A toy company sells a combining robot to children of six and over. It needs the lower half of the set: a pair of robot legs that a child turns by hand into a drill tank, and back again, without tools. The tank is pushed over tables and hard floors, and its drill spins at the touch of a finger. The legs must stand, sit and carry the set's upper half. Every pose should stay as the child leaves it, and rough handling should move a joint before it breaks one.

The upper half already exists. It weighs 200 g and has a socket 16.1 × 10.1 mm and 14 mm deep, with corners bevelled by 2 mm. A ledge lies 9.7 mm in from the mouth, and the socket widens behind it.

The set's colours are yellow, black, translucent teal and a little red. They must not wear off.

The maker moulds plastic toys. Its moulds take one side slide at most, and its people assemble by hand with screwdrivers and small presses, without glue.

| Need | Target or limit |
|---|---|
| Volume | 50,000 a year |
| Tank, length × width × height | at most 320 × 135 × 75 mm |
| Mass of the lower half | at most 240 g |
| Hips and knees, for sitting | at least 80° each |
| Sideways spread of each leg | at least 40° |
| Standing with the upper half on | holds with the joint mass centre 30 mm off the ankles |
| Pull that parts the two halves | 15 to 30 N |
| Sideways push on the drill's tip | 20 N without damage |
| Push on a toe at the end of the hip's or knee's travel | 10 N without damage |
| Drill tip | radius at least 2 mm |
| Toy safety | EN 71-1, ASTM F963 |
| Factory cost | at most €6 |

The designer's answer:

**What the child's hands ask of it**

Nothing in the brief needs power, so there is no motor, cell or cable, which also helps the €6. The loads are small weights and large hands:

- Standing and leaning: (0.215 + 0.20) kg × 9.81 × 0.03 m = 0.12 N m on two ankles.
- One leg held out straight: about 80 g at 60 mm, or 0.047 N m at the hip.
- 20 N across the drill's tip, 120 mm ahead of the waist: 2.4 N m.
- 10 N on a toe, 150 mm from the hip: 1.5 N m on the hip's stop.

**Legs that become a hull**

The robot lies on its back with its legs straight and side by side. A track pod hangs outside each knee, and a gun with the drill plugs onto the waist where the upper half otherwise sits. One mount serves both.

| Choice | Option | At the brief's limits | Result |
|---|---|---|---|
| Legs | Straight | 287 mm long, 67.5 mm high | chosen |
| | Thigh folded onto shin | 27 + 53 = 80 mm, over 75 | out |
| Pods | Beside the legs | 121 mm wide | chosen |
| | Under the legs | 45 + 53 = 98 mm high | out |
| Rolling | Two hidden rollers a pod | four small pieces | chosen |
| | Running belts | the same wheels plus two belts | out, on cost |
| Mount's catch | Tongues moulded in the plug | no extra piece | chosen |
| | Separate sprung catch | more pieces to make and fit | out, on cost |

The 10 mm rollers lift the tracks 0.8 mm. Summing the moments of the pieces puts the mass centre at about y = 33 mm behind the hips, between rollers at 3.5 and 60.5, so the tank does not tip onto its drill.

**Three ways to hold a pose**

Hips, knees and pods must come back to the same angles each time, so they click. Each has twelve teeth, 0.8 mm high with 50° flanks, and a sliding pawl. The spring has 0.8 mm wire, an outside diameter of 8 mm and 2.5 working coils, which gives 4.35 N/mm. Pressed from 10 to 6.6 mm it gives 14.8 N. Without friction a click takes 14.8 N × 5.4 mm × tan 50° = 0.095 N m. With greased friction I expect about 0.2 N m, four times what a held-out leg asks. Both flanks slope, so an overloaded joint clicks over either way.

The teeth are moulded into the hip block, knee link and pod post. Separate toothed discs would add six pieces a toy, 300,000 a year.

The ankles stand at 39°, between two 30° clicks, so they need a stepless hold. Rubber rings squeezed by about a fifth do that there, and at the waist, the hips' spread and the knee guards. I estimate 0.17 N m for each ankle. The other rings' hold isn't worked out yet; at the hips' spread it must be tested against the held-out leg's 0.047 N m. Toe flaps and centre armour turn on 2 mm pins in 1.95 mm bores.

The heels reach 31.6 mm behind the ankles. Heels 8.5 mm shorter would end at 23 mm, and the figure would tip back 7 mm short of the 30 mm lean. The length costs ankle travel: the heels meet the calves 44° from the tank's pose, where shorter ones would go on to 59°. Standing needs only the 39° the other way.

**Hips inside an 18 mm pelvis**

One spring between two pawls serves both hips, and a 4 × 26 mm steel pin keeps the hip blocks in line. The free spring makes this stack 3.4 mm too wide. Ramps of 0.85 mm on each disc and each pelvis wall close it as it is pressed in.

Swing runs from −30° to 90°, ended by a lug reaching 11 mm from the axis. With 1.5 N m at 9.1 mm it sees 165 N on about 8 mm², or 20 MPa. Spread runs to 45°. A tab on the left shin sticks in the right one and keeps the tank's legs closed.

**The mount that takes the knocks**

The plug is 16 × 10 × 13 mm, to suit the given socket. Its two tongues catch behind the ledge by about 0.6 mm. With 1.4 mm thickness and 10.6 mm length the strain is 1.5 × 1.4 × 0.6 / 10.6² = 1.1%, which acetal bears repeatedly.

Plug, collar and waist journal are one piece. The journal is 10 mm outside and 5.4 mm inside, with a 1.2 mm web across it: 2,410 N mm × 5 / 465 mm⁴ = 26 MPa, and about twice that at the 0.4 mm fillet beside the collar. The gun's butt slides over the pelvis's snout, so the gun cannot roll, and it comes away with the gun to free the waist. The drill's 10 mm shaft runs in 10.3 mm bores, so that a finger can spin it; that is still to be tried.

**Pieces and tools**

There are 54 moulded pieces in a toy, or 2.7 million a year, so injection moulding is the only sensible route. Colour is in the plastic, so nothing is sprayed or wears off. About half of them are half shells, with walls of 1.6 mm, or 2 to 2.2 mm in the pods, which keeps the mass down. The heels are still solid and 4 mm thick, so they may show sink marks; they should be hollowed from the seam before the moulds are cut. Most open along one direction with 1 to 1.5° of draft on the walls, and bosses and ribs stand along the pull.

| Pieces | Material | Process and what it asks |
|---|---|---|
| Nose, shins, guards, armour, toes | yellow ABS | moulded; tough, takes screws |
| Pelvis, thighs, feet, pods, gun butt | black ABS | moulded; the pelvis's bearings split on the seam |
| Thigh jewels | red ABS | moulded; trapped by a flange |
| Drill, knee links, guard caps, shin accents | teal PC | moulded; clear and tough, with a wider screw pilot in the drill |
| Plug, hip blocks, pawls, rollers | acetal | moulded; slides well, bends without cracking |
| Five ratchet springs | spring steel | coiled, closed ends |

Where a shape needs a side opening, as in the toe flap, hip block, plug and hinged armour, one slide makes it.

Bought parts are 32 thread-forming screws of one size (2.3 × 8 mm), three knurled hinge pins, the hip axle, nine EPDM O-rings and two washers.

**Putting it together**

1. Screw up the drill and the butt, and close the nose round both.
2. Build each foot, thigh and guard. Lay spring, pawl, thigh, foot and accent in the outer shin, and close the inner shin with four screws. The one on the knee's axis draws the shell shut against the spring.
3. Build each pod on its post.
4. Pin the centre armour to the upper pelvis, press in the hip stack, lay in the plug and close the pelvis.
5. Set each leg on its hip block, add the ring and screw on the lower thigh. Plug on the gun.

Teeth, ears and thrust faces get silicone grease; rings and pins must stay dry. Everything except what the pressed pins hold comes apart with one screwdriver.

**Check against the brief**

One need outside the table is missed: a sideways knock on the drill should move a joint before it breaks one, and nothing there yields. The snap-out drill that is to cure this is not yet in the model below, and holds up its release.

| Target | Verdict |
|---|---|
| 50,000 a year | met by moulding throughout |
| 320 × 135 × 75 mm | met: 287 × 121 × 67.5 mm |
| 240 g | 215 g estimated; to be weighed |
| Hips and knees 80° | met: 90° each |
| Spread 40° | met: 45° |
| Standing, 30 mm lean | soles long enough for leaning back: 31.6 mm behind the ankles, less 0.7 mm of rounded edge, leaves 30.9 mm; they end 8 mm ahead, so leaning forward rests on the toe flaps, which reach the floor only when set to about 45°; their pins' friction must then hold about 0.04 N m each, to be tested; the ankles' own hold, 0.12 N m against about 0.34, to be tested |
| Parting pull 15 to 30 N | 20 to 27 N estimated; to be tested |
| 20 N on the drill's tip | journal 26 MPa, about double at its fillet; plug estimated at 39 MPa; to be tested |
| 10 N on a toe | hip lug 20 MPa; pelvis ribs and knee stop to be tested |
| Tip radius 2 mm | met on the tip itself: 2.2 mm |
| EN 71-1, ASTM F963 | to be tested |
| One slide a mould, no glue | met |
| €6 | not costed; served by moulded-in colours and teeth, one screw size, the shared hip spring and no electrics |

I accept these weak spots, save the sideways knock, which the brief wants a joint to yield to, and the heels' touching the floor, which stays open:

- The straight socket lets the gun pull off along its axis, but nothing yields to a sideways knock. The plug has to bear it. The drill needs a short, rounded shaft in place of its straight one, which would jam, so that it snaps out of the nose at a push on its tip above 20 N, before the plug breaks; that force has to be worked out and tested, and the drill can then come loose in play. A knock on the nose itself has about half the lever but still falls on the plug, and is to be tested too.
- The chin rides 7.5 mm over the floor. If all the pawls' play lay the wrong way it could sink by an estimated 5 mm.
- The heels ride 3.2 mm over the floor, or 1.9 mm with the ankles left 14° off. The same play, at about half the chin's lever, could lower them by 2.4 mm, and with the ankles so left they then drag; the rollers must lift the tank by over 0.5 mm more. A hand that presses on the feet with more than about 2.1 N × 27 mm / 52 mm = 1.1 N, or 0.6 N at the toes' tips, also tips the tank back on its rear rollers, and the heels then touch. Whether they may is a question for the buyer, not yet answered.
- A 0.8 mm lift under the tracks suits hard floors, not carpet.
- Pin hinges will vary in stiffness from toy to toy; a trial batch has to show that the loosest still keeps its pose.
- The gun must come off and the shins must part before the hips swing.

design.py (build123d, millimetres) builds the pieces and their assembly, and ends with product, the parts list, where each made piece names the folder of its shop programs. Its other words: bodies: what moves as one, the first standing still; joins: how the copies of a body hold; joints: a tree, each at 0 in the pose drawn; stops: copies that meet at the end of a range; followers: pushed along until they touch; rolls: how it runs on the floor; springs: their two ends; order: each copy with the way it comes from, and how far; show: about six seconds of the product at work; along: threaded on before the wire is fixed; limbs: a latch, tab or flap that bends as part of its piece; yearly: how many are made in a year; spec: the ratings, loads, sizes and flows of such a product. Part 1 of 3:

FILE: design.py
"""Transforming drill tank robot toy: the legs of a combining robot, lying as a tracked vehicle with a drill gun for its nose."""

import math
from functools import cache

from build123d import *


# There is no motor, cell, cable or board: a child poses every axis, and a ratchet, a rubber ring or a tight pin holds it.
# This is the set's lower half. The head and arms belong to the upper half, which takes the gun's place on the combining plug

# ---------------------------------------------------------------- moulding and fastening
WALL = 1.6
DRAFT, FINE_DRAFT, SHUT_DRAFT = 1, 0.5, 3  # walls; ribs and bosses; openings where steel shuts on steel
LINE_W, LINE_DEPTH, PANEL_DEPTH = 0.5, 0.3, 0.45  # panel lines and sunk panels
EDGE_R, SOFT_EDGE_R = 0.7, 1.3  # blends on the edges that a child holds
PLAY, LEAD_IN = 0.2, 0.4  # in a running fit; chamfer on a pivot's end
RING_ID, RING_CORD, RING_GAP = 7, 2, 1.55  # rubber rings give the pivots their friction, squeezed by a fifth between two faces
RING_SHAFT, RING_SEAT, RING_ROOM = 7.1, 10.3, 2.5  # or between a shaft and the seat round it
SMALL_CORD, SMALL_GAP = 1, 0.8  # the rings of the knee guards
CRUSH = 0.02  # on each side of a tongue or tab that its seat grips
SCREW_D, SCREW_L, SCREW_HEAD_D, SCREW_HEAD_H = 2.3, 8, 4.4, 1.9  # thread-forming screw 2.3 x 8
PILOT_D, PC_PILOT_D, CLEAR_D, BOSS_D, WELL_D, TUBE_D = 1.9, 2.05, 2.6, 4.8, 4.8, 7.4
PEG_D, PEG_L, PEG_PLAY = 2.2, 2.5, 0.2  # locating pegs
SEAT, SEAT_FLOOR = 2.5, 1.5  # a screw's head above the seam, and the floor under it
PIN_D, PIN_BORE = 2, 1.98  # hinge pins: the knurled end, which goes in last, stands fast in this bore; the knurl is drawn plain
PIN_FRICTION_BORE, PIN_FREE_BORE = 1.95, 2.1  # the shank turns stiffly in the first, and passes through the second
TOE_PIN_L, ARMOUR_PIN_L = 24, 15
WASHER_ID, WASHER_OD, WASHER_T = 3.2, 9, 0.8  # ISO 7093 M3

# ---------------------------------------------------------------- axes
RIDE = 0.8  # the rollers lift the tracks off the floor, and heights count from the tracks
HIP_Z, LEG_X, PITCH = 27, 18.5, 5  # trunk and thighs lie nose down by PITCH
NOSE_AT = (0, -19, 3.4)  # the gun's origin on the trunk
KNEE, GUARD_PIVOT, ANKLE, TOE_PIVOT = (53, 36), (41.5, 50.5), (103.5, 46.5), (122.5, 47.2)
POD_X = 48.3
SKIRT_PIVOT = (-5.5, 13)

# ---------------------------------------------------------------- drill: (radius, y)
DRILL_SKIN = [(0, -117.6), (2.5, -117.6, 2.2), (3.6, -112), (5.2, -106.6), (6.4, -106.2, 0.6), (8.7, -97.8), (10, -97, 1), (10, -94, 1), (7, -93.2), (12.9, -59.5), (14.7, -58.6, 1), (14.7, -55.85),
              (5, -55.7), (5, -53.6), (7, -53.5), (7, -52), (5, -51.9), (5, -44.1), (0, -44)]
DRILL_ROOM = [(0, -110.9), (1.6, -110.8), (4.2, -105), (5.5, -99), (5.4, -93), (11.3, -59.3), (11.3, -57.5), (3.4, -57.3), (3.4, -45.7), (0, -45.6)]
DRILL_ROLL = -14
HEAD_CONE, HEAD_LINES = [(6.6, -105.4), (8.6, -98.2)], (-60, -25, 25, 60)  # lines along the drill's head, at these angles
JOURNAL_BORE = 10.3
FLUTE_PITCH, FLUTE_START, FLUTE_TURNS = 6.7, -66.2, 5  # two starts
FLUTE_CREST, FLUTE_RUN_OUT, FLUTE_TAPER, FLUTE_H, FLUTE_W = 13.9, 14.1, 0.19, 3, 2.5
TIP_FLUTES = [(-115.6, 3.1, 4.7), (-110.4, 4.7, 6)]  # y, crest radius at its start and end
TIP_FLUTE_PITCH, TIP_FLUTE_H, TIP_FLUTE_W = 5.2, 1.6, 1.8
DRILL_SCREW, DRILL_SEAT, DRILL_PILOT_END = (-100.5, 0), 5, 5
DRILL_PEGS = [(-63, 6.5), (-63, -6.5)]

# ---------------------------------------------------------------- nose: (side outline, half width, facets)
NOSE_REAR, NOSE_FRONT, NOSE_HALF = 0.4, -55.5, 16
NOSE_BARREL = ([(-46, -14), (-4, -14), (NOSE_REAR, -11), (NOSE_REAR, 13.6), (-46, 13.6)], NOSE_HALF,
               [((13, -40, 13.4), (13, 0, 13.4), (16, 0, 10.6)), ((13.5, -40, -13.8), (13.5, 0, -13.8), (16, 0, -11.8)), ((16, 0.4, 6), (16, -4.5, -9), (11.5, 0.4, -9))])
NOSE_COLLAR = ([(-50, -7.4), (-40.4, -7.4), (-40.4, 14.9), (-50, 14.9)], 18.3, [((9.5, -49, 14.8), (9.5, -42, 14.8), (18.3, -42, 10.8))])
NOSE_SHOULDER = ([(-43, -7.1), (-38.4, -7.1), (-38.4, 11.6), (-43, 11.6)], 17.2, [])
NOSE_CROWN = ([(NOSE_FRONT + 0.1, -3), (-44, -3), (-44, 13), (-48.8, 18.8), (NOSE_FRONT + 0.1, 18.8)], 14, [((9.7, -55, 18.6), (9.7, -45, 18.6), (11.4, -45, 16.8)), ((11.4, -55, 16.8), (11.4, -45, 16.8), (13.4, -45, 9))])
NOSE_CHIN = ([(NOSE_FRONT, -17.3), (-33.8, -17.3), (-33.6, -9), (-44, 5), (NOSE_FRONT, 5)], 14.2, [((14.2, -55, -15.8), (14.2, -35, -15.8), (13, -35, -17.1))])
NOSE_CHEEK = ([(NOSE_FRONT + 0.2, -11.6), (-48, -11.6), (-48.6, 12.4), (NOSE_FRONT + 0.2, 12.4)], 19.2,
              [((14.4, -55, 12.2), (14.4, -45, 12.2), (19.2, -45, 8.8)), ((17.4, -55.2, 0), (17.4, -55.2, 5), (19.2, -53.8, 0))])
NOSE_TOWER = ([(-39.6, 8), (-31.2, 25.6), (-24, 25.2), (-21.8, 8)], 9.6, [((5.4, -24.8, 25), (3, -31, 25.2), (8.4, -24, 13.4)), ((5.4, -24.8, 25), (8.4, -24, 13.4), (8, -20, 13.4))])
NOSE_LOOP = ([(-27, 11), (-27, 24.8), (-10, 23), (-3.5, 19.6), (-3.5, 11)], 8.4, [((4.9, -25, 24.6), (4.6, -10, 23), (7.6, -21, 13.6))])
NOSE_WINDOW = [(-21.2, 12), (-20, 17.2), (-11.5, 20), (-9, 20), (-9, 12)]
NOSE_LOOP_ROOM = ([(-28, 13), (-28, 23.2), (-17.4, 22), (-17.4, 19.8), (-21.4, 18.4), (-22.8, 13)], 3.2, [])
NOSE_HUMP = ([(-12.5, 10), (-5.4, 20.8), (7.6, 20.5), (7.6, 17), (NOSE_REAR - 0.1, 13.6), (NOSE_REAR - 0.1, 5.4), (-6.6, 5.4)], 17,
             [((12, -5, 20.5), (12, 8, 20.5), (17, 0, 11)), ((11.6, -5.4, 20.4), (13, -10.6, 12.8), (16.6, -7, 12))])
NOSE_STEP = ([(-10, 11), (-9.6, 16), (-8.6, 19.6), (-3, 19.6), (-3, 11)], 11, [((9.6, -12, 19.4), (9.6, -4, 19.4), (11, -4, 17.5))])
NOSE_PAD = ([(-20.6, 12.4), (-19.6, 14.8), (-8, 14.8), (-8, 12.4)], 11.4, [((8.6, -20, 14.7), (8.6, -9, 14.7), (11, -9, 13.4))])
NOSE_LUG = ([(-19.4, -16.3), (-11.2, -15.8), (-9.6, -9.4), (-7.2, -9.4), (-5.5, -3), (-18, -3)], 22, [((20, -18, -3.2), (20, -6, -3.2), (22, -6, -4.8)), ((22, -18, -13.2), (22, -6, -13.2), (19.8, -6, -15.9))])
NOSE_GUSSET = ([(-22.4, -3.2), (-17, -3.2), (-17, -7), (-19, -7)], 21, [((16, -22, -3), (16, -22, -7), (21, -18, -5))])
NOSE_TAB = ([(-2.4, 5.7), (NOSE_REAR - 0.2, 5.7), (NOSE_REAR - 0.2, 8.2), (-2.4, 8.2)], 17.9, [])
NOSE_TEETH, NOSE_TOOTH_HALF, NOSE_TOOTH = [-29.6, -22.5], 13.2, [(-1.4, -13), (-0.9, -15.8), (0.9, -15.8), (1.4, -13)]
NOSE_PANELS = [[(-37.8, 10), (-13.6, 10), (-11.6, 8.2), (-12.8, 5), (-21.6, 4.7), (-25.8, 7), (-37.8, 7)], [(-37.4, -3.4), (-19, -3.4), (-19, -7.4), (-21, -7.4), (-23.7, -5.6), (-30.7, -5.6), (-32.7, -7.4), (-37.4, -7.4)]]
NOSE_LINES = [[(-37.8, 3.7), (-26.4, 3.7), (-22, 1), (-11.2, 1.3), (-8.2, 4.8)], [(-38, -10.2), (-24, -10.2), (-22.6, -8.9), (-19, -8.9)]]
NOSE_RIBS, RIB_T, NOSE_BULKHEAD = [-45.2, -8.65], 1.3, (-2.2, -13, 4.5)  # the bulkhead: its front, and from and to z
NOSE_SCREWS, NOSE_PILOT_END = [(-33, 5.5), (-25, -6), (-3, 9.2)], 13
PLUG_W, PLUG_H, PLUG_L, PLUG_CORNER, PLUG_PLAY, PLUG_WALL = 16, 10, 13, 2, 0.04, 1.4  # combining plug
PLUG_LEAD, SOCKET_LEAD = 0.7, 1  # together they forgive 1.7 mm of aim
PLUG_WEB, PLUG_WEB_RECESS = 1.2, 1  # a web between the tongues ties the plug's side walls together, and runs on through the journal
LATCH_HALF, LATCH_SLOT = 3, 1.4  # its two tongues click behind the nose's rear rib, and let go at about 20 N
LATCH_BUMP = [(-31.4, 4.1), (-31.4, 4.3), (-29.25, 5.7), (-28.8, 5.7), (-28.3, 4.9), (-28.3, 4.1)]

# ---------------------------------------------------------------- the gun's butt: (plan outline, half height, facets)
BUTT_FRONT, BUTT_REAR, BUTT_HALF, BUTT_END_R = -18.4, -11, 25, 3.7
BUTT_H = {True: 7.5, False: 6}  # upper and lower half
BUTT_BAR = [(-BUTT_HALF, BUTT_FRONT, BUTT_END_R), (BUTT_HALF, BUTT_FRONT, BUTT_END_R), (BUTT_HALF, BUTT_REAR, BUTT_END_R), (-BUTT_HALF, BUTT_REAR, BUTT_END_R)]
BUTT_ARCH = ([(-11.2, BUTT_FRONT), (11.2, BUTT_FRONT), (11.2, BUTT_REAR), (-11.2, BUTT_REAR)], 10.7, [((s * 10, -18, 10.7), (s * 10, -11, 10.7), (s * 11.2, -11, 9)) for s in (1, -1)])
BUTT_SCREWS = [(s * (BUTT_HALF - BUTT_END_R), (BUTT_FRONT + BUTT_REAR) / 2) for s in (1, -1)]
BUTT_SEAT, BUTT_ROOM_X, BUTT_PLAY = 5.2, (11.2, 17.4), 0.3
HOOK_X, HOOK_NECK, HOOK_HEAD, HOOK_T = (9.3, 11.3), 2.75, 4.6, 1.8  # two hooks hold the butt in the nose's bulkhead

# ---------------------------------------------------------------- waist and pelvis: (plan outline, half height, facets)
WAIST_D, WAIST_T = 17.4, 2.4  # the plug's collar, on which the gun or the upper half sits; the thighs' armour passes beside it
STEM_D, STEM_BORE, STEM_L, STEM_FLANGE_D, STEM_FLANGE_T = 10, 5.4, 2.6, 13.4, 2
PELVIS_HALF, PELVIS_FRONT, PELVIS_REAR, PELVIS_H = 9, -10.8, 17.5, 10
PELVIS = ([(-PELVIS_HALF, PELVIS_FRONT), (PELVIS_HALF, PELVIS_FRONT), (PELVIS_HALF, 4), (-PELVIS_HALF, 4)], PELVIS_H, [((0, PELVIS_FRONT, 8.4), (1, PELVIS_FRONT, 8.4), (0, -9.2, PELVIS_H))])
PELVIS_HUMP = ([(-PELVIS_HALF, -2.2), (PELVIS_HALF, -2.2), (PELVIS_HALF, 12), (6, PELVIS_REAR), (-6, PELVIS_REAR), (-PELVIS_HALF, 12)], SKIRT_PIVOT[1], [])  # the centre armour rests on it
SNOUT_FRONT, SNOUT_H = BUTT_FRONT + WAIST_T + PLAY, 8.8  # the waist's bearing, over which the gun's butt slides
SNOUT = ([(-PELVIS_HALF, SNOUT_FRONT), (PELVIS_HALF, SNOUT_FRONT), (PELVIS_HALF, -6), (-PELVIS_HALF, -6)], SNOUT_H, [((0, SNOUT_FRONT, 8.2), (1, SNOUT_FRONT, 8.2), (0, SNOUT_FRONT + 0.6, SNOUT_H))])
PELVIS_SCREW, WAIST_SCREW, WAIST_SEAT, THRUST_HALF, THRUST_T = (0, 12.4), (0, -6.8), 8, 5.4, 1.5
PAWL_GUIDE_HALF, PAWL_GUIDE_T = 4.6, 2
SKIRT_LUG_X, SKIRT_LUG_R = (1, 5), 2.8

# ---------------------------------------------------------------- ratchets of hips, knees and pods: 12 clicks a turn
# Teeth, ears and thrust faces are put together with silicone grease, which is kept off the friction rings and hinge pins.
TEETH, DISC_D, TOOTH_ROOT_R, TOOTH_H, TOOTH_TOP, TOOTH_FLANK = 12, 12.4, 4.6, 0.8, 0.5, 50  # both flanks slope: the joint clicks over either way, at about 0.2 N m
TOOTH_GAP = 0.1  # the faces stay apart, so that the teeth seat on both flanks
PAWL_T, PAWL_BORE, PAWL_RIM_D, PAWL_RIM_H, EAR_W, EAR_R, EAR_PLAY = 1.55, 5.3, 10.2, 0.5, 3, 7.8, 0.1
EAR_LASH = math.degrees(EAR_PLAY / 2 / EAR_R)  # each slot is turned so far: under the vehicle's weight the ears already bear
SPRING_OD, SPRING_WIRE, SPRING_FREE, SPRING_FITTED, SPRING_COILS = 8, 0.8, 10, 6.6, 2.5
HIP_EYE_D, HIP_EYE_H, HIP_NECK_W, HIP_BOSS_D, HIP_RING_BOSS_D, HIP_SPIGOT = 11.6, 7, 8, 9, 10.2, 1
HIP_JOURNAL_D, HIP_DISC_R, HIP_LUG_R = 9, 7, 11
HIP_RAMP = 0.85  # on each disc and each wall: together they close the free spring as the hips go in
HIP_AXLE_D, HIP_AXLE_L = 4, 26  # ISO 2338 pin, which keeps both hip blocks in line
HIP_SWING, HIP_SPREAD = (-30, 90), 45

# ---------------------------------------------------------------- thigh and armour
HIP_BALL_R, HIP_BALL_SAG = 9.3, 1.4  # the lower half is drawn out by that factor
HIP_BALL = [(0, -HIP_BALL_R), (5.1, -9.1, 4), (7.4, -5.9), (7.1, -5.3), (8.1, -5.1), (HIP_BALL_R, -2, 7), (HIP_BALL_R, 1.4), (8.6, 1.6), (8.6, 2.4), (HIP_BALL_R, 2.6), (HIP_BALL_R, 5), (6.5, 8), (0, 8)]
HIP_BALL_ROOM = [(0, -7.7), (4.4, -7.5, 2.5), (7.5, -2, 5), (7.1, 4.2), (4.6, 7), (4.6, 9), (0, 9.1)]
THIGH_IN, THIGH_OUT, THIGH_END, THIGH_H = -6.5, 10.3, 40, 11.5
THIGH_PLAN = [(THIGH_IN, 5.5), (7.5, 5.5), (THIGH_OUT, 10), (THIGH_OUT, THIGH_END), (THIGH_IN, THIGH_END)]
THIGH_UPPER = (THIGH_PLAN, THIGH_H, [((0, 5.5, 7), (1, 5.5, 7), (0, 21, THIGH_H)), ((10.2, 22, 9), (10.2, 40, 9), (7, 40, THIGH_H)), ((10.3, 12, 5.5), (10.2, 21.5, 9), (7, 21, THIGH_H)),
                                     ((-6.4, 20, 10), (-6.4, 40, 10), (-5, 40, THIGH_H))])
THIGH_LOWER = (THIGH_PLAN, THIGH_H, [((0, 5.5, 7.5), (1, 5.5, 7.5), (0, 16, THIGH_H)), ((10.2, 20, 10), (10.2, 40, 10), (8.8, 40, THIGH_H)), ((-6.4, 20, 10), (-6.4, 40, 10), (-5, 40, THIGH_H))])
THIGH_KEEL = ([(3, 15), (THIGH_OUT - 0.1, 15), (THIGH_OUT - 0.1, 33), (3, 33)], 15.4, [((0, 15, 11), (1, 15, 11), (0, 18.6, 15.4)), ((0, 33, 11), (1, 33, 11), (0, 28.6, 15.4))])
THIGH_SCREW, HIP_PILOT_END = (0, 25), 6.5
VENT_BROW, VENT_BROW_H = [(9.5, 15), (11, 17), (11, 34), (9.5, 35)], 2.8
VENT_START, VENT_STEP, VENT_SLOTS, VENT_W, VENT_Z, VENT_DEPTH = 18.5, 2.8, 6, 1.6, (0.8, 8.4), 0.7
VENT_SILL, THIGH_LINE_Y = [(18, -9.6), (34.6, -9.6), (34.6, -8.9), (18, -8.9)], 13
TONGUE_HALF, TONGUE_NECK, TONGUE_FRONT, TONGUE_REAR, TONGUE_POCKET_REAR, TONGUE_RIM = 4, (-3, 7), 29.6, 46, 43.2, 1.8
TONGUE_GRIP_FRONT, TONGUE_GRIP_REAR, TONGUE_GRIP_X = 31.1, 36.2, 2.8  # ribs in the thigh grip its corners
LENS_X, LENS_H, LENS_FLANGE, LENS_RIDGE = 0.5, 4.4, 1, (33.5, 34.5)
LENS = [(-1.8, 30.6), (1.8, 30.6), (3.9, 33), (3.9, 37.2), (-3.9, 37.2), (-3.9, 33)]
SIDE_ARMOUR = ([(-8.8, -1.5), (2.5, -9.2), (8, -6.6), (10.6, -3.3), (10.6, 1), (8.6, 18), (4.6, 24), (1, 32.5), (-5.5, 35), (-8.8, 30)], 19.2,
               [((-6, -3.3, 15.4), (2.5, -9, 10.2), (9.5, -6.7, 12)), ((-6, -3.3, 15.2), (7.5, -2.5, 14.6), (-1.5, 10, 18.8)), ((7.5, -2.5, 14.6), (6.5, 16.6, 15.6), (10.6, 0, 8)),
                ((7.5, -2.5, 14.6), (6.5, 16.6, 15.6), (0, 14, 19)), ((1.5, 22, 18.4), (5, 22.5, 14.2), (-4, 30, 18.8)), ((-8.8, 0, 15), (-8.8, 30, 18), (-6.5, 30, 19.2)),
                ((0, 28, 19.2), (1, 28, 19.2), (0, 35, 17.6))])
SIDE_ARMOUR_RIM = ((0, 0, 10.1), (0.22, -0.16, 1))  # a point on the rim's plane, and its normal
SIDE_PANEL = [(8, -2.4), (11.4, -0.8), (11.4, 24.6), (5.6, 20.8), (3.9, 21.3), (1.6, 20.4), (1, 7.4), (5.6, 3.7)]  # it runs out over the rim
SIDE_TAIL = ([(-6, 21), (3.6, 22), (3.8, 29), (1, 32.2), (-6, 32.2)], 18.4, [((-1, 22, 18.4), (-1.6, 30, 18.4), (3.7, 27, 15.6))])
SIDE_LUG = ([(-8.7, -3), (-5.6, -3), (-5.6, 0.5), (-8.7, 0.5)], 14.4, [])
SIDE_LINE = [(-5.8, -1.5), (-4.8, 12), (-4.8, 31)]
ARMOUR_SCREW, ARMOUR_SEAT, ARMOUR_PEG = (0, 16.5), 6.2, (-3, 27)
SKIRT_HALF, SKIRT_KNUCKLE_IN, SKIRT_KNUCKLE_R = 8.3, 5.2, 2.8
SKIRT = ([(-SKIRT_HALF, -1.8), (SKIRT_HALF, -1.8), (SKIRT_HALF, 9), (5.5, 27), (-5.5, 27), (-SKIRT_HALF, 9)], 15,
         [((0, -1.8, 2), (1, -1.8, 2), (0, 1, 7)), ((0, 1, 6.9), (1, 1, 6.9), (0, 18.5, 15)), ((0, 20, 15), (1, 20, 15), (0, 27, 4)),
          *[((s * 5.6, 1.6, 7.2), (s * 3, 18.5, 15), (s * SKIRT_HALF, 5, 2)) for s in (1, -1)]])
SKIRT_ARM_END, SKIRT_ARM_H, SKIRT_HEEL_H = 2.5, 5, 3.8
SKIRT_PANEL, SKIRT_LINE = [(-3.9, 1.6), (3.9, 1.6), (2.7, 10.4), (-2.7, 10.4)], [(0, 2.2), (0, 8.7)]

# ---------------------------------------------------------------- knee and guard: side outlines
DRUM_RIBS = [(12, 0, 2.2), (11.2, 2.2, 4.7), (10.3, 4.7, 7.2)]  # radius, from and to x
DRUM_HALF, DRUM_POCKET_D, WEB_HALF, HUB_FLOOR, HUB_THRUST_D = 7.2, 16.4, 1, 2.5, 10.4
FIN, FIN_HALF = [(38.7, 46.4), (37.7, 49.6), (37.8, 53.5, 2.5), (43.5, 55), (45.2, 60.6, 1.5), (51.6, 59.2, 3), (54.5, 46), (43.5, 41), (40.4, 43.2)], 2.1
CREST = [(53, 43), (56.4, 49.8, 3), (62, 49.4, 4), (66.2, 45, 3), (66.2, 38), (60, 38)]
CREST_RIBS = [(0, 1.2), (0.9, 2.7)]  # each lower by so much, and out to that x
KNEE_TAB = [(63, 34.5), (68.4, 34.5), (68.4, 38), (63, 39)]
GUARD_HALF, CAP_HALF = 7, 4.4
GUARD_RANGE = (-17, 64)  # a hand that pushes the vehicle lays the guard on the side armour
TRUNNION_D, GUARD_RING_X = 4, 2.95
GUARD = ([(11.4, 66), (11.4, 61.8), (16.8, 55.2, 1.5), (28.8, 53.2), (34, 47.8), (37.6, 45.1), (44.6, 45.6, 1.5), (47, 50.7, 1.5), (44, 59.2, 1.5), (40.2, 61.4), (34.6, 66.4, 9)], GUARD_HALF,
         [((5.6, 12, 66), (5.6, 33, 66), (7, 25, 60.4)), ((5, 36, 65), (5, 45, 58), (7, 40.5, 56)), ((5.4, 11.4, 62), (5.4, 16.6, 55.4), (7, 15.6, 60))])
GUARD_ROOM = ([(11.4, 66), (11.4, 61.8), (16.8, 55.2), (28.8, 53.2), (37.4, 45.1), (44.6, 45.6), (47, 50.7), (44, 58.6), (33.5, 66)], GUARD_HALF, GUARD[2])
CAP = [(11.1, 63.7), (11.1, 66.4, 0.8), (34.4, 66.8, 8), (38.2, 63.4), (37.1, 62.1), (33.6, 64.5), (15, 64.2), (14.6, 63.7)]
CAP_NOTCH = [(10, 63.4), (15, 63.4), (33, 63.6), (37, 61.3), (41, 65.6), (36, 68), (10, 68)]
CAP_KEEL, CAP_KEY, KEEL_HALF = [(26, 64.6), (26, 58.6), (34.6, 58.6), (34.6, 62), (33, 64.6)], [(27.8, 60.2), (32.8, 60.2), (32.8, 61.9), (27.8, 61.9)], 1.2
FIN_SLOT = [(38.2, 44), (36.4, 50), (36.4, 62), (41, 65), (49, 60), (49, 44)]
GUARD_SCREW, GUARD_SEAT, GUARD_LINE = (20.8, 59.9), 4, [(26.8, 66.5), (29.2, 60)]
GUARD_TUBE = [(17.2, 54), (24.4, 54), (24.4, 63.4, 3.4), (17.2, 63.4, 3.4)]

# ---------------------------------------------------------------- shin
SHIN_HALF, SHIN_INNER_HALF, SHIN_FRONT = 15, 14.3, 66.7
SHIN = [(66, 47.7), (75.8, 49.8), (77.4, 53.6), (104, 58.4), (109.8, 44), (110, 35), (104.6, 26), (106, 5.5), (84, 5.5), (70, 20), (66, 28)]
SHIN_FACETS = [((10, 77, 52.6), (10, 105, 57.4), (15, 100, 43.5))]
HOOD_LINE = [(68.2, 47.8), (68.8, 47.9), (68.8, 50), (68.2, 50)]
SHIN_PLATE = [(64, 38.6), (79.8, 39.2), (81.6, 43.4), (90.6, 44.6), (96.2, 40.8), (108.6, 41.6), (108.6, 35.4), (103.4, 26.2), (104.6, 6.9), (84.8, 6.9), (71.4, 21), (64, 28)]
SHIN_PLATE_HALF = 15.6
SHIN_FLARE = ([(63, 35.6), (76, 35.6), (107.6, 39.8), (108, 35), (103, 26.4), (104.2, 7.4), (85.2, 7.4), (72, 21.4), (63, 28)], 18.7,
              [((15.4, 76, 35.5), (15.4, 107, 39.6), (18.7, 84, 33.4)), ((18.7, 84, 33.4), (17, 106, 36.4), (18.7, 93, 27))])
BAY_HALF, HOOD_HALF, CHEEK_HALF = 11, 7.6, 18.7
CHEEK = [(36.4, 22), (60, 22), (69, 24), (69, 45), (40, 46.8), (35.2, 41)]
CHEEK_BROW = ((13.5, 33.3, 46.5), (13.5, 38.8, 48.1), (18.7, 36, 42.8))
CHEEK_FACETS = [CHEEK_BROW, ((13.5, 42, 46.5), (13.5, 62, 45.2), (18.7, 58, 43)), ((11.5, 35.2, 38), (11.5, 36.3, 24), (18.7, 37, 36)), ((18.7, 60, 43), (18.7, 64, 32), (13, 68, 43))]
KNOB = [(30.4, 42.2), (30.6, 47.6), (33.4, 50), (37, 50), (42, 45.6), (42, 40), (35.4, 37.8)]
KNOB_FACETS = [CHEEK_BROW, ((12.6, 30.4, 43), (13.5, 33.3, 46.5), (18.7, 35, 41))]
CHEEK_ROOM = [(36.4, 22), (66.4, 22), (66.4, 45.1), (39.4, 46.8), (35.2, 41)]
KNEE_BAY = [(26, 54), (45, 54), (45, 42), (SHIN_FRONT, 42), (SHIN_FRONT, 29.4), (70.7, 24.8), (71.1, 17), (26, 17)]
KNEE_BULKHEAD = [(60, 54), (SHIN_FRONT + WALL, 54), (SHIN_FRONT + WALL, 29.8), (72.1, 25.3), (72.6, 14), (60, 14)]
HOOD_BAY = [(40, 54), (SHIN_FRONT, 54), (SHIN_FRONT, 40), (40, 40)]
TAB_WINDOW, TAB_WINDOW_HALF = [(65, 34.45), (70, 34.45), (70, 45), (65, 45)], 2.5
CALF_BAY, CALF_BAY_HALF = [(79, 13), (90, 32), (104, 41.5), (113, 41.5), (113, 2), (79, 2)], 12.4
ANKLE_BAY, ANKLE_BAY_HALF = [(101, 39), (101, 56), (104, 56.65), (113, 56.65), (113, 39)], 8.9
ANKLE_RANGE, ANKLE_BOSS_D, ANKLE_STUB_END, ANKLE_CORE_D, ANKLE_CORE_END = (-44, 45), 11, 2.5, 3.8, 11.6  # the figure stands at 39
CHEEK_RIB_Z, CHEEK_RIB_END = (-3, 3), 80  # ribs above and below the knee's axis carry the spring's thrust back to the screws
SHIN_SCREWS, SHIN_PILOT_END = [(85.5, 45.5), (73.6, 38.5), (79, 26)], 11.5
ACCENT, ACCENT_TAPER = [(96, 55.4), (96, 56.9), (103.7, 58.3), (104.2, 56.8)], ((2.8, 96), (4.9, 104))
ACCENT_KEEL, ACCENT_KEY = [(89.4, 49.6), (95.9, 50.6), (98.4, 56.1), (96.6, 55.8), (96, 55), (89.4, 53.8)], [(90.8, 51.1), (94.8, 51.7), (94.8, 53.3), (90.8, 52.6)]
ACCENT_GROOVES, ACCENT_HALF, ACCENT_NOTCH = [98, 100, 102], 6, [(95.8, 54.6), (95.8, 60), (107, 60), (107, 54.6)]
PAWL_RING_D, PAWL_RING_END, PAWL_RING_WEB = 15.8, 5, [(-4.6, 5), (4.6, 5), (4.6, 12), (-4.6, 12)]  # taller than the pawl stands on the free spring
POD_TEETH_X, POD_COLLAR_D, POD_EARS_AT = 25.7, 14.8, 150
TIE_AT, TIE_PAD, TIE_TAB, TIE_SLOT_L = (92, 27), (11, 6), (5, 2, 3), 7.2  # a tab on the left shin sticks in the right one, and keeps the legs closed

# ---------------------------------------------------------------- foot and toe
FOOT_HALF, SOLE_HALF = 8.5, 11.5
FOOT = ([(97, 53, 6.4), (104, 53), (111.1, 52.3), (112.1, 54.7), (126, 54.4, 3), (129.6, 49.5, 3), (129.4, 42), (133.6, 35), (118, 11), (114, 13.2), (102, 33.9), (103.7, 40), (97, 40, 6.4)], FOOT_HALF, [((7.3, 112, 54.7), (7.3, 126, 54.3), (8.5, 120, 53.2))])
SOLE = ([(132, 37.4), (135.4, 35.2), (114.2, 2.1), (110.8, 4.2)], SOLE_HALF, [])  # the heel ends 31.6 behind the ankle, so that the figure can lean back by 30
FOOT_DENTS = [[(110.6, 51.2), (115.6, 52.6), (116.6, 47), (111.6, 45.4)], [(120, 52.8), (124.4, 52.8), (124.4, 50.4), (121, 50.4)]]
FOOT_SCREW, FOOT_PEG, TOE_EYE_FROM = (120, 33), (109, 38), FOOT_HALF - WALL  # a short eye, so that the toe turns before the ankle does
TOE_HALF, TOE_GAP_HALF = 12.3, 8.8
TOE = ([(118.4, 51.2, 3.8), (124.8, 51.2, 2), (126.4, 49), (138, 49.4, 3), (150.2, 39.8, 2), (150.2, 35.4, 2), (135.1, 35.2), (131.2, 37.8), (129.4, 39.5), (122.4, 39.2, 1.5), (120.6, 43.2), (118.4, 44, 1.5)], TOE_HALF, [])
TOE_HUMP = ([(130.6, 44), (131, 53), (136.8, 55.6, 3), (143.6, 51), (148.6, 40.6), (140, 38)], 10.4, [((3.6, 131, 53), (3.6, 137, 55.4), (9.6, 137, 51.4)), ((3.6, 137, 55.6), (3.6, 144, 50.8), (9.6, 141, 48.6))])
TOE_STUD = ([(131.2, 47), (131.8, 52.4), (135.4, 52.6), (136.4, 47)], 10, [])
TOE_GAP = [(108, 58), (130.9, 58), (131.1, 48.2), (136, 47.4), (146.4, 41.9), (147, 30), (108, 30)]

# ---------------------------------------------------------------- track pod
POD_HALF, POD_DRAFT, POD_WALL, POD_FACE, POD_CHAMFER = 10.2, 1.5, 2, 2.2, 0.8
POD = [(-9, 14.6), (44.6, 45.4), (57.8, 44.4), (73.2, 14.6, 4), (72, 5, 4), (66.8, 0), (-2.6, 0), (-8.8, 7)]
TREAD_FIRST, TREAD_PITCH, TREAD_COUNT, TREAD_W, TREAD_DEPTH = 7, 10.1, 6, 0.7, 0.5
CLEAT_L, CLEAT_DEPTH, CLEAT_FROM = 3.2, 1, 4.5
SCALLOP, SCALLOP_FROM = [(-1.4, -1), (1.4, -1), (0.7, 2), (-0.7, 2)], 9.2  # along the edge of the sole
SCALLOP_FIRST, SCALLOP_PITCH, SCALLOPS = 3.8, 4.95, 13
ROAD_WHEELS = [((5, 11.8), 7.6, 3.4), ((23.5, 11.5), 7.2, 3), ((64.4, 10.4), 6.2, 2.8)]  # centre, rim and hub radius
WHEEL_DEPTH, WHEEL_LEDGE, SPOKES = 1.9, 0.5, 16
SPROCKET, SPROCKET_STEPS, SPROCKET_HUB = (54, 35.8), [(7, 0.5), (5.4, 1)], 2.7  # centre; radius and depth of each step
SPROCKET_SLOT = [(52.8, 35.5), (55.2, 35.5), (55.2, 36.1), (52.8, 36.1)]
SPROCKET_GUARD = [(46, 30.6), (56.6, 30.6), (59.4, 34.6), (62.4, 36.6), (64, 26), (46, 26)]
POD_PANEL = ([(41.4, 4.8), (39.8, 14), (40.8, 22.5), (42, 24), (60, 24, 2), (63.6, 20, 2), (64, 8), (61.6, 3.4), (43, 3.4)], 12.4, [((10.2, 39.6, 4), (10.2, 40, 22), (12.4, 43.6, 13))])
POD_PANEL_LINE = [(58.4, 21.6), (60.6, 19), (61.6, 12)]
POD_SLOTS, POD_SLOT_Z, POD_SLOT_W = [46.2, 49.7, 53.2, 56.7, 60.2], (2.6, 10), 1
POD_RECESSES = [[(11.6, 19.8), (23.6, 27), (24.8, 20), (18, 19.4), (15.4, 17)], [(37.8, 29.6), (40.2, 29), (40, 22), (37.6, 22.4)], [(32.2, 14), (39.2, 14), (40.6, 5.6), (32.7, 11.4)]]
POD_BROW = [(23.8, 29), (40, 38.6), (41.8, 36.8), (25, 27.6)]
POD_SCREWS, POD_PANEL_ROOM = [(16, 12), (56, 13)], [(43.6, 5.6), (60.6, 5.6), (60.6, 21.6), (43.6, 21.6)]
ROLLER_D, ROLLER_HALF, ROLLER_RIM, ROLLER_PIN_D, ROLLER_PIN_END, ROLLER_PLAY = 10, 3, 1.4, 3, 6.6, 0.3  # two rollers in each sole
ROLLERS = [(y, ROLLER_D / 2 - RIDE) for y in (3.5, 60.5)]


# ================================================================ features
SIDE, PLAN = Plane.YZ, Plane.XY
FAR = 400


def outline(corners, inset=0.0):
    """A face through corners (u, v) or (u, v, radius), drawn in by inset."""
    if sum(a[0] * b[1] - b[0] * a[1] for a, b in zip(corners, [*corners[1:], corners[0]])) < 0:
        corners = corners[::-1]
    points, turns = [Vector(*c[:2]) for c in corners], []
    for k, point in enumerate(points):
        u, v = (point - points[k - 1]).normalized(), (points[(k + 1) % len(points)] - point).normalized()
        point += Vector(-u.Y - v.Y, u.X + v.X) * (inset / (1 + u.dot(v)))
        angle = math.atan2(u.cross(v).Z, u.dot(v))
        radius = corners[k][2] - math.copysign(1, angle) * inset if len(corners[k]) > 2 else 0
        if radius < 0.4:
            turns.append([point])
        else:
            run, sag = radius * math.tan(abs(angle) / 2), radius / math.cos(angle / 2) - radius
            turns.append([point - u * run, point + (v - u).normalized() * sag, point + v * run])
    edges = []
    for turn, following in zip(turns, [*turns[1:], turns[0]]):
        if len(turn) == 3:
            edges.append(Edge.make_three_point_arc(*turn))
        if (following[0] - turn[-1]).length > 1e-6:
            edges.append(Edge.make_line(turn[-1], following[0]))
    return Face(Wire(edges))


def rectangle(u0, v0, u1, v1):
    return [(u0, v0), (u1, v0), (u1, v1), (u0, v1)]


def polar(centre, radius, angle):
    return (centre[0] + radius * math.cos(math.radians(angle)), centre[1] + radius * math.sin(math.radians(angle)))


def turned(corners, angle, to=(0, 0)):
    """An outline turned about its origin, and moved."""
    return [(*polar(polar(to, c[0], angle), c[1], angle + 90), *c[2:]) for c in corners]


def band(path, width):
    """The outline of a strip along a path."""
    points, left, right = [Vector(*p) for p in path], [], []
    ways = [(b - a).normalized() for a, b in zip(points, points[1:])]
    for point, u, v in zip(points, [ways[0], *ways], [*ways, ways[-1]]):
        across = Vector(-u.Y - v.Y, u.X + v.X) * (width / 2 / (1 + u.dot(v)))
        left.append(tuple(point + across)[:2])
        right.append(tuple(point - across)[:2])
    return left + right[::-1]


def pulled(sketch, start, end, plane=SIDE, draft=DRAFT, inset=0.0):
    """An outline extruded between two heights over a plane; it narrows by the draft, or widens if that is negative."""
    face = sketch if isinstance(sketch, Face) else outline(sketch, inset)
    base, way = plane.offset(start), plane.z_dir * math.copysign(1, end - start)
    solid = Solid.extrude(base * face, way * abs(end - start))
    flanks = [f for f in solid.faces() if abs(f.normal_at().dot(way)) < 0.5]
    return solid.draft(flanks, Plane(base.origin, z_dir=way), draft) if draft else solid


def both_ways(sketch, half, plane=SIDE, draft=DRAFT):
    return [pulled(sketch, 0, side * half, plane, draft) for side in (1, -1)]


def post(at, diameter, start, end, plane=SIDE, draft=FINE_DRAFT):
    """A round boss or hole of that diameter at its start."""
    base = Plane(plane.from_local_coords((*at, start)), x_dir=plane.x_dir, z_dir=plane.z_dir * math.copysign(1, end - start))
    length = abs(end - start)
    if not draft:
        return Solid.make_cylinder(diameter / 2, length, base)
    return Solid.make_cone(diameter / 2, diameter / 2 - length * math.tan(math.radians(draft)), length, base)


def trunnion(at, diameter, start, end, plane=SIDE, draft=0):
    """A post with a lead-in chamfer on its end."""
    solid = post(at, diameter, start, end, plane, draft)
    return solid.chamfer(LEAD_IN, None, [solid.edges().filter_by(GeomType.CIRCLE).sort_by_distance(plane.from_local_coords((*at, end)))[0]])


def lead_in(at, diameter, mouth, inward, plane=SIDE):
    """The chamfer on a bore's mouth."""
    return post(at, diameter + 2 * LEAD_IN, mouth, mouth + inward * (LEAD_IN + 0.2), plane, 45)


def flared(corners, floor, mouth, plane=SIDE):
    """A seat that has its size at the floor, opens by the draft, and has a lead-in at its mouth."""
    lead = math.copysign(LEAD_IN + abs(mouth - floor) * math.tan(math.radians(FINE_DRAFT)), mouth - floor)
    return [pulled(corners, floor, mouth, plane, -FINE_DRAFT), pulled(corners, mouth - lead, mouth, plane, -45)]


def across(section, y0, y1):
    """An outline (x, z) extruded along y."""
    return pulled(section, -y0, -y1, Plane.XZ, 0)


def facing(side, x, at, spin=0):
    """A piece's z axis along x, toward that side."""
    return Pos(x, *at) * Rot(0, side * 90, 0) * Rot(0, 0, spin)


def rod(a, b, diameter):
    return Solid.make_cylinder(diameter / 2, (Vector(b) - Vector(a)).length, Plane(a, z_dir=Vector(b) - Vector(a)))


def beyond(plane):
    """All that lies on the positive side of a plane."""
    return Solid.make_box(2 * FAR, 2 * FAR, FAR, Plane(plane.from_local_coords((-FAR, -FAR, 0)), x_dir=plane.x_dir, z_dir=plane.z_dir))


def faceted(block, wall=0.0, plane=SIDE, start=0.0, draft=DRAFT):
    """A drafted extrusion with facets, each cut through three points; with a wall, the room inside it."""
    corners, height, facets = block
    solid = pulled(corners, start, height - wall, plane, draft, wall)
    for p, q, r in facets:
        normal = (Vector(q) - Vector(p)).cross(Vector(r) - Vector(p)).normalized()
        normal *= math.copysign(1, normal.dot(plane.z_dir))
        solid = solid.cut(beyond(Plane(Vector(p) - normal * wall, z_dir=normal)))
    return solid


def blended(block, radius=EDGE_R, plane=SIDE):
    """A faceted block with all its outer edges rounded."""
    solid = faceted(block, radius, plane, -1).solid().offset_3d(None, radius)
    return solid.cut(beyond(Plane(plane.origin, z_dir=-plane.z_dir)))


def spun(corners, plane):
    """Half a turn of an outline (radius, y) about the y axis, on the positive side of a plane through that axis."""
    face = outline(corners) if plane is PLAN else outline(corners).rotate(Axis.Y, -90)
    return Solid.revolve(face, 180, Axis((0, 0, 0), (0, -1 if plane is PLAN else 1, 0)))


def joined(solids):
    solids = [s for shape in solids for s in shape.solids()]
    return Compound(solids[0].fuse(*solids[1:]).solids() if len(solids) > 1 else solids)


def shell(skins, rooms, inside=(), plane=SIDE):
    """A half shell: the skins less the rooms, in which bosses and ribs are left standing."""
    air = joined(rooms)
    if inside:
        air = Compound(air.cut(*inside).solids())
    proud = [s for feature in inside if plane.to_local_coords(feature).bounding_box().min.Z < -0.01 for s in feature.cut(beyond(plane)).solids()]
    return joined([joined(skins).cut(air), *proud])


def flipped(shapes, plane=SIDE):
    return [shape.mirror(plane) for shape in shapes]


def bosses(spots, top, seat=SEAT, plane=SIDE):
    """Screw bosses; their tips enter the other half and locate it."""
    return [post(at, BOSS_D, SEAT_FLOOR - seat, top, plane, -FINE_DRAFT) for at in spots]


def pilots(spots, depth, seat=SEAT, plane=SIDE):
    return [post(at, PILOT_D, SEAT_FLOOR - seat, depth, plane) for at in spots]


def tubes(spots, top, plane=SIDE):
    return [post(at, TUBE_D, 0, top, plane, -FINE_DRAFT) for at in spots]


def wells(spots, top, seat=SEAT, plane=SIDE):
    """Wells for the screws' heads."""
    return [post(at, WELL_D, seat, top, plane, -FINE_DRAFT) for at in spots]


def passages(spots, seat=SEAT, plane=SIDE):
    """The recess for each boss's tip, and the clearance hole above it."""
    return [hole for at in spots for hole in (post(at, BOSS_D + 0.25, 0, seat - SEAT_FLOOR, plane), post(at, CLEAR_D, seat - SEAT_FLOOR, seat, plane, 0))]


def sunk(corners, block, depth=LINE_DEPTH, plane=SIDE, start=0.0):
    """A panel or line sunk evenly into a faceted skin."""
    return pulled(corners, start, block[1] + 1, plane, 0).cut(faceted(block, depth, plane))


def handed(build):
    """The mirror image of a piece, for the other side."""
    with BuildPart() as piece:
        add(build.mirror(SIDE))
    return piece.part


# ================================================================ drill
def flute(y, pitch, first, last, height, width):
    """Half a turn of the rounded ridge. It runs square across the seam, so that it leaves the mould."""
    sections = []
    for angle in range(0, 181, 15):
        way = Vector(math.sin(math.radians(angle)), 0, math.cos(math.radians(angle)))
        along = (1 - way.Z) / 2
        crest = way * (first + (last - first) * along) + Vector(0, y + pitch * along, 0)
        points = [crest - way * (height * drop) + Vector(0, width * side, 0) for side, drop in ((-1, 1), (-0.5, 0.28), (0, 0), (0.5, 0.28), (1, 1))]
        sections.append(Wire([Edge.make_spline(points), Edge.make_line(points[-1], points[0])]))
    return Solid.make_loft(sections)


def head_line(angle):
    """A line along the drill's head. Its wall toward the seam stands square to the cone, and the other lies along the pull."""
    (r0, y0), (r1, y1) = HEAD_CONE
    floor, half = r0 - LINE_DEPTH, math.copysign(LINE_W / 2, angle)
    foot, *seam_side = turned([(floor, -half), (floor, half), (r0 + 1, half)], angle)
    section = Plane.XZ.offset(-y0) * outline([foot, *seam_side, (foot[0] + 2, foot[1])])
    x, z = polar((0, 0), r1 - r0, angle)
    return Solid.extrude(section, (x, y1 - y0, z))


@cache
def drill_skin():
    starts = [FLUTE_START - k * FLUTE_PITCH for k in range(FLUTE_TURNS)]
    crest = lambda y: FLUTE_CREST + FLUTE_TAPER * (y - FLUTE_START)
    ridges = [flute(y, FLUTE_PITCH, crest(y), min(crest(y + FLUTE_PITCH), FLUTE_RUN_OUT), FLUTE_H, FLUTE_W) for y in starts]
    ridges += [flute(y, TIP_FLUTE_PITCH, first, last, TIP_FLUTE_H, TIP_FLUTE_W) for y, first, last in TIP_FLUTES]
    lines = [head_line(angle) for angle in HEAD_LINES]
    return joined([spun(DRILL_SKIN, SIDE).cut(*lines), *ridges])


def drill_openings():
    return passages([DRILL_SCREW], DRILL_SEAT)


@cache
def make_drill_cover():
    with BuildPart() as half:
        add(shell([drill_skin()], [spun(DRILL_ROOM, SIDE)], tubes([DRILL_SCREW], FLUTE_CREST) + [post(at, BOSS_D, 0, FLUTE_CREST, draft=-FINE_DRAFT) for at in DRILL_PEGS]))
        add(wells([DRILL_SCREW], FLUTE_CREST, DRILL_SEAT) + drill_openings(), mode=Mode.SUBTRACT)
        add([post(at, PEG_D + PEG_PLAY, 0, 3 * PEG_L) for at in DRILL_PEGS], mode=Mode.SUBTRACT)
    return half.part


@cache
def make_drill_base():
    with BuildPart() as half:
        add(shell([drill_skin()], [spun(DRILL_ROOM, SIDE)], bosses([DRILL_SCREW], FLUTE_CREST, DRILL_SEAT) + [post(at, PEG_D, -PEG_L, FLUTE_CREST, draft=-FINE_DRAFT) for at in DRILL_PEGS]))
        add(post(DRILL_SCREW, PC_PILOT_D, SEAT_FLOOR - DRILL_SEAT, DRILL_PILOT_END), mode=Mode.SUBTRACT)
    with BuildPart() as base:
        add(half.part.rotate(Axis.Y, 180))
    return base.part


# ================================================================ nose
def plug_section(play=0.0):
    w, h, corner = PLUG_W / 2 + play, PLUG_H / 2 + play, PLUG_CORNER + play * math.tan(math.radians(30))
    return [(sx * u, sz * v) for sx, sz, swap in ((1, 1, 0), (-1, 1, 1), (-1, -1, 0), (1, -1, 1)) for u, v in ((w, h - corner), (w - corner, h))[:: -1 if swap else 1]]


def nose_openings():
    """Bearing of the drill, socket of the combining plug with its lead-in, and notch for the butt's hook."""
    plug_z, slope, shut = -NOSE_AT[2], math.tan(math.radians(FINE_DRAFT)), math.tan(math.radians(SHUT_DRAFT))
    (w, side), (top, h) = plug_section(PLUG_PLAY)[:2]
    section = lambda rise: turned([(0, h + top * rise), (top, h), (w, side), (w, -side), (top, -h), (0, -h - top * rise)], 0, (0, plug_z))
    socket = across(section(slope), NOSE_REAR - PLUG_L - 1, NOSE_REAR + 1)
    mouth = pulled(section(shut), SOCKET_LEAD + LEAD_IN - NOSE_REAR, -NOSE_REAR - 1, Plane.XZ, -45, LEAD_IN) & beyond(SIDE)
    neck = HOOK_NECK + HOOK_X[1] * slope
    notch = pulled(rectangle(NOSE_BULKHEAD[0] - 0.6, plug_z - neck, NOSE_REAR + 2, plug_z + neck), 0, HOOK_X[1] + 0.05, draft=FINE_DRAFT)
    lean = beyond(Plane((0, NOSE_REAR + 0.8, 0), z_dir=(shut, 1, 0)))
    bore = [(0, NOSE_FRONT - 0.6), (JOURNAL_BORE / 2, NOSE_FRONT - 0.1), (JOURNAL_BORE / 2, NOSE_RIBS[0] + 2), (0, NOSE_RIBS[0] + 2.5)]
    return [spun(bore, SIDE), joined([socket, mouth, notch]).cut(lean)]

def nose_half(inside):
    blocks = [NOSE_BARREL, NOSE_COLLAR, NOSE_CROWN, NOSE_CHIN, NOSE_CHEEK, NOSE_TOWER, NOSE_HUMP, NOSE_LUG]
    skins = [blended(block) for block in blocks + [NOSE_SHOULDER, NOSE_STEP, NOSE_TAB]]
    skins += [blended(NOSE_LOOP).cut(pulled(NOSE_WINDOW, 0, 12, draft=-DRAFT)), faceted(NOSE_PAD)]
    skins += [pulled(turned(NOSE_TOOTH, 0, (y, 0)), 0, NOSE_TOOTH_HALF) for y in NOSE_TEETH]
    ribs = [pulled(rectangle(y - RIB_T / 2, -20, y + RIB_T / 2, 20), 0, 22, draft=-FINE_DRAFT) for y in NOSE_RIBS]
    ribs += [pulled(rectangle(*NOSE_BULKHEAD[:2], NOSE_REAR, NOSE_BULKHEAD[2]), 0, NOSE_HALF, draft=-FINE_DRAFT)]
    with BuildPart() as half:
        add(shell(skins, [faceted(block, WALL) for block in blocks] + [faceted(NOSE_LOOP_ROOM)], ribs + inside))
        add(nose_openings(), mode=Mode.SUBTRACT)
        add([pulled(mark, NOSE_HALF - LINE_DEPTH, NOSE_HALF + 0.1, draft=0) for mark in NOSE_PANELS + [band(line, LINE_W) for line in NOSE_LINES]], mode=Mode.SUBTRACT)
        add(faceted(NOSE_GUSSET, start=NOSE_HALF - 1))
    return half.part


@cache
def make_nose_right():
    with BuildPart() as half:
        add(nose_half(bosses(NOSE_SCREWS, NOSE_HALF)))
        add(pilots(NOSE_SCREWS, NOSE_PILOT_END), mode=Mode.SUBTRACT)
    return half.part


@cache
def make_nose_left():
    with BuildPart() as half:
        add(nose_half(tubes(NOSE_SCREWS, NOSE_HALF)))
        add(wells(NOSE_SCREWS, NOSE_HALF + 2) + passages(NOSE_SCREWS), mode=Mode.SUBTRACT)
    return handed(half.part)


# ================================================================ the gun's butt
def butt_window():
    """It slides over the pelvis's snout, which keeps the gun from rolling, and comes away with the gun."""
    lean = math.tan(math.radians(SHUT_DRAFT))
    half = PELVIS_HALF + PLAY + SNOUT_H * lean
    window = pulled(rectangle(-half, BUTT_FRONT - 2, half, BUTT_REAR + 2), 0, SNOUT_H + BUTT_PLAY, PLAN, SHUT_DRAFT)
    return window.cut(beyond(Plane((0, BUTT_FRONT - 0.5, 0), z_dir=(0, -1, lean))), beyond(Plane((0, BUTT_REAR + 0.5, 0), z_dir=(0, 1, lean))))


def butt_half(upper):
    front, rear = NOSE_AT[1] + NOSE_BULKHEAD[0] - 0.15, NOSE_AT[1] + NOSE_REAR - 0.1
    steps = [(front - HOOK_T, front, HOOK_HEAD), (front - 1, rear + 1, HOOK_NECK), (rear, BUTT_FRONT + 1, HOOK_HEAD)]
    hooks = [pulled(rectangle(side * HOOK_X[0], y0, side * HOOK_X[1], y1), 0, height, PLAN, FINE_DRAFT) for side in (1, -1) for y0, y1, height in steps]
    rooms = [pulled(rectangle(side * BUTT_ROOM_X[0], BUTT_FRONT + WALL, side * BUTT_ROOM_X[1], BUTT_REAR - WALL), 0, BUTT_H[upper] - WALL, PLAN) for side in (1, -1)]
    return shell([pulled(BUTT_BAR, 0, BUTT_H[upper], PLAN), faceted(BUTT_ARCH, plane=PLAN), *hooks], [*rooms, butt_window()], plane=PLAN)


def butt_passages():
    return passages(BUTT_SCREWS, BUTT_SEAT, PLAN)


@cache
def make_gun_butt_upper():
    with BuildPart() as half:
        add(butt_half(True))
        add(wells(BUTT_SCREWS, BUTT_H[True], BUTT_SEAT, PLAN) + butt_passages(), mode=Mode.SUBTRACT)
    return half.part


@cache
def make_gun_butt_lower():
    with BuildPart() as half:
        add(butt_half(False))
        add([post(at, BOSS_D, 0, SEAT_FLOOR - BUTT_SEAT, PLAN) for at in BUTT_SCREWS])
        add(pilots(BUTT_SCREWS, BUTT_H[False] - WALL, BUTT_SEAT, PLAN), mode=Mode.SUBTRACT)
    with BuildPart() as lower:
        add(half.part.mirror(PLAN))
    return lower.part


# ================================================================ waist
PLUG_TIP, FLANGE_FRONT = BUTT_FRONT - PLUG_L, BUTT_FRONT + WAIST_T + STEM_L
FLANGE_BACK = FLANGE_FRONT + STEM_FLANGE_T


def plug_pocket():
    web = pulled(rectangle(-PLUG_W / 2, -PLUG_WEB / 2, PLUG_W / 2, PLUG_WEB / 2), -PLUG_TIP - PLUG_WEB_RECESS, -FLANGE_BACK, Plane.XZ, -FINE_DRAFT)
    return joined([pulled(plug_section(), -PLUG_TIP, -BUTT_FRONT, Plane.XZ, FINE_DRAFT, PLUG_WALL), post((0, 0), STEM_BORE, 1 - BUTT_FRONT, 1 - FLANGE_BACK, Plane.XZ, DRAFT)]).cut(web)


@cache
def make_combining_plug():
    """Plug, collar and the waist's journal in one piece. Two tongues latch it in the nose; the friction ring lies round the boss on its flange."""
    collar, stem, flange, boss, cone = WAIST_D / 2, STEM_D / 2, STEM_FLANGE_D / 2, (RING_ID - PLAY) / 2, 0.04
    back, end = BUTT_FRONT + WAIST_T, FLANGE_BACK + RING_GAP - 0.4
    waist = [(0, BUTT_FRONT), (collar, BUTT_FRONT + 2 * cone), (collar, back - cone), (stem, back, 0.4), (stem, FLANGE_FRONT), (flange - LEAD_IN, FLANGE_FRONT + cone / 2), (flange, FLANGE_FRONT + LEAD_IN),
             (flange, FLANGE_BACK - cone), (boss, FLANGE_BACK), (boss, end - cone), (0, end)]
    bump = pulled(LATCH_BUMP, -LATCH_HALF - 0.5, LATCH_HALF + 0.5, draft=0)
    slots = [pulled(rectangle(side * LATCH_HALF, PLUG_TIP - 1, side * (LATCH_HALF + LATCH_SLOT), BUTT_FRONT), PLUG_H / 2 + 1, PLUG_H / 2 - 2, PLAN, SHUT_DRAFT) for side in (1, -1)]
    with BuildPart() as plug:
        add(across(plug_section(), PLUG_TIP, BUTT_FRONT + 0.5))
        chamfer(plug.faces().sort_by(Axis.Y)[0].edges(), PLUG_LEAD)
        add([Solid.revolve(outline(waist), 360, Axis.Y), bump, bump.mirror(PLAN)])
        add([plug_pocket(), *slots, *flipped(slots, PLAN)], mode=Mode.SUBTRACT)
    return plug.part


# ================================================================ pelvis
HIP_TEETH_X, PELVIS_INSIDE = SPRING_FITTED / 2 + PAWL_T, PELVIS_HALF - WALL


def pelvis_openings():
    """Bearings of the hip blocks and of the waist."""
    bore, lean = (STEM_D + PLAY) / 2, math.tan(math.radians(SHUT_DRAFT))
    hips = [rod((side * (PELVIS_INSIDE - 0.5), 0, 0), (side * (PELVIS_HALF + 1), 0, 0), HIP_JOURNAL_D + 0.15).cut(beyond(Plane((side * (PELVIS_HALF + 0.4), 0, 0), z_dir=(side, 0, lean)))) for side in (1, -1)]
    waist = [(0, SNOUT_FRONT - 0.5), (bore + LEAD_IN, SNOUT_FRONT - 0.05), (bore, SNOUT_FRONT + LEAD_IN), (bore, FLANGE_FRONT + 0.5), (0, FLANGE_FRONT + 0.5)]
    return [*hips, spun(waist, PLAN)]


def pawl_guides(upper):
    """Two ribs make a slot, with a lead-in, for the pawls' ears. The front one runs on to the side walls, where the hip blocks' lugs meet it at each end of the swing."""
    foot, roof = DISC_D / 2 + 0.1, PELVIS_HUMP[1]
    lean, ribs = (roof - EAR_R) * math.tan(math.radians(FINE_DRAFT)), []
    for way in (1, -1):
        face = EAR_W / 2 + (EAR_PLAY if (way < 0) == upper else 0) + 0.005
        rib = [(face + LEAD_IN, foot), (face + 0.01, foot + LEAD_IN), (face - lean, roof), (face + PAWL_GUIDE_T + lean, roof), (face + PAWL_GUIDE_T, foot)]
        ribs.append(pulled([(way * y, z) for y, z in rib], -PAWL_GUIDE_HALF, PAWL_GUIDE_HALF, draft=0))
    for side in (1, -1):
        stop = [(PAWL_GUIDE_HALF - 1, -EAR_W / 2 - PAWL_GUIDE_T), (PELVIS_HALF, -EAR_W / 2 - PAWL_GUIDE_T), (PELVIS_HALF, -0.04), (HIP_TEETH_X + 0.2, -0.04), (HIP_TEETH_X + 0.2, -EAR_W / 2 - 0.3), (PAWL_GUIDE_HALF - 1, -EAR_W / 2 - 0.3)]
        ribs.append(pulled([(side * x, y) for x, y in stop], HIP_DISC_R + 0.15, roof, PLAN, -FINE_DRAFT))
    return ribs


def pelvis_half(upper, inside):
    blocks = [PELVIS, PELVIS_HUMP]
    bearing_room = pulled(rectangle(-PELVIS_INSIDE, FLANGE_FRONT - 0.1, PELVIS_INSIDE, SNOUT[0][2][1]), 0, SNOUT_H - WALL, PLAN)
    ramp = [(PELVIS_INSIDE - 0.2, 0), (PELVIS_INSIDE + HIP_RAMP, 0), (PELVIS_INSIDE - 0.2, HIP_RAMP + 0.2)]
    ramps = [across([(side * x, z) for x, z in ramp], -HIP_DISC_R - 0.3, HIP_DISC_R + 0.3) for side in (1, -1)]
    return shell([faceted(block, plane=PLAN) for block in (*blocks, SNOUT)], [*[faceted(block, WALL, PLAN) for block in blocks], bearing_room, *ramps, *pelvis_openings()], pawl_guides(upper) + inside, PLAN)


def skirt_pin_hole():
    """The pin passes through the left lug, and the right one grips it."""
    return joined([rod((-PELVIS_HALF - 3, *SKIRT_PIVOT), (0, *SKIRT_PIVOT), PIN_FREE_BORE), rod((0, *SKIRT_PIVOT), (SKIRT_LUG_X[1] + 0.5, *SKIRT_PIVOT), PIN_FRICTION_BORE)])
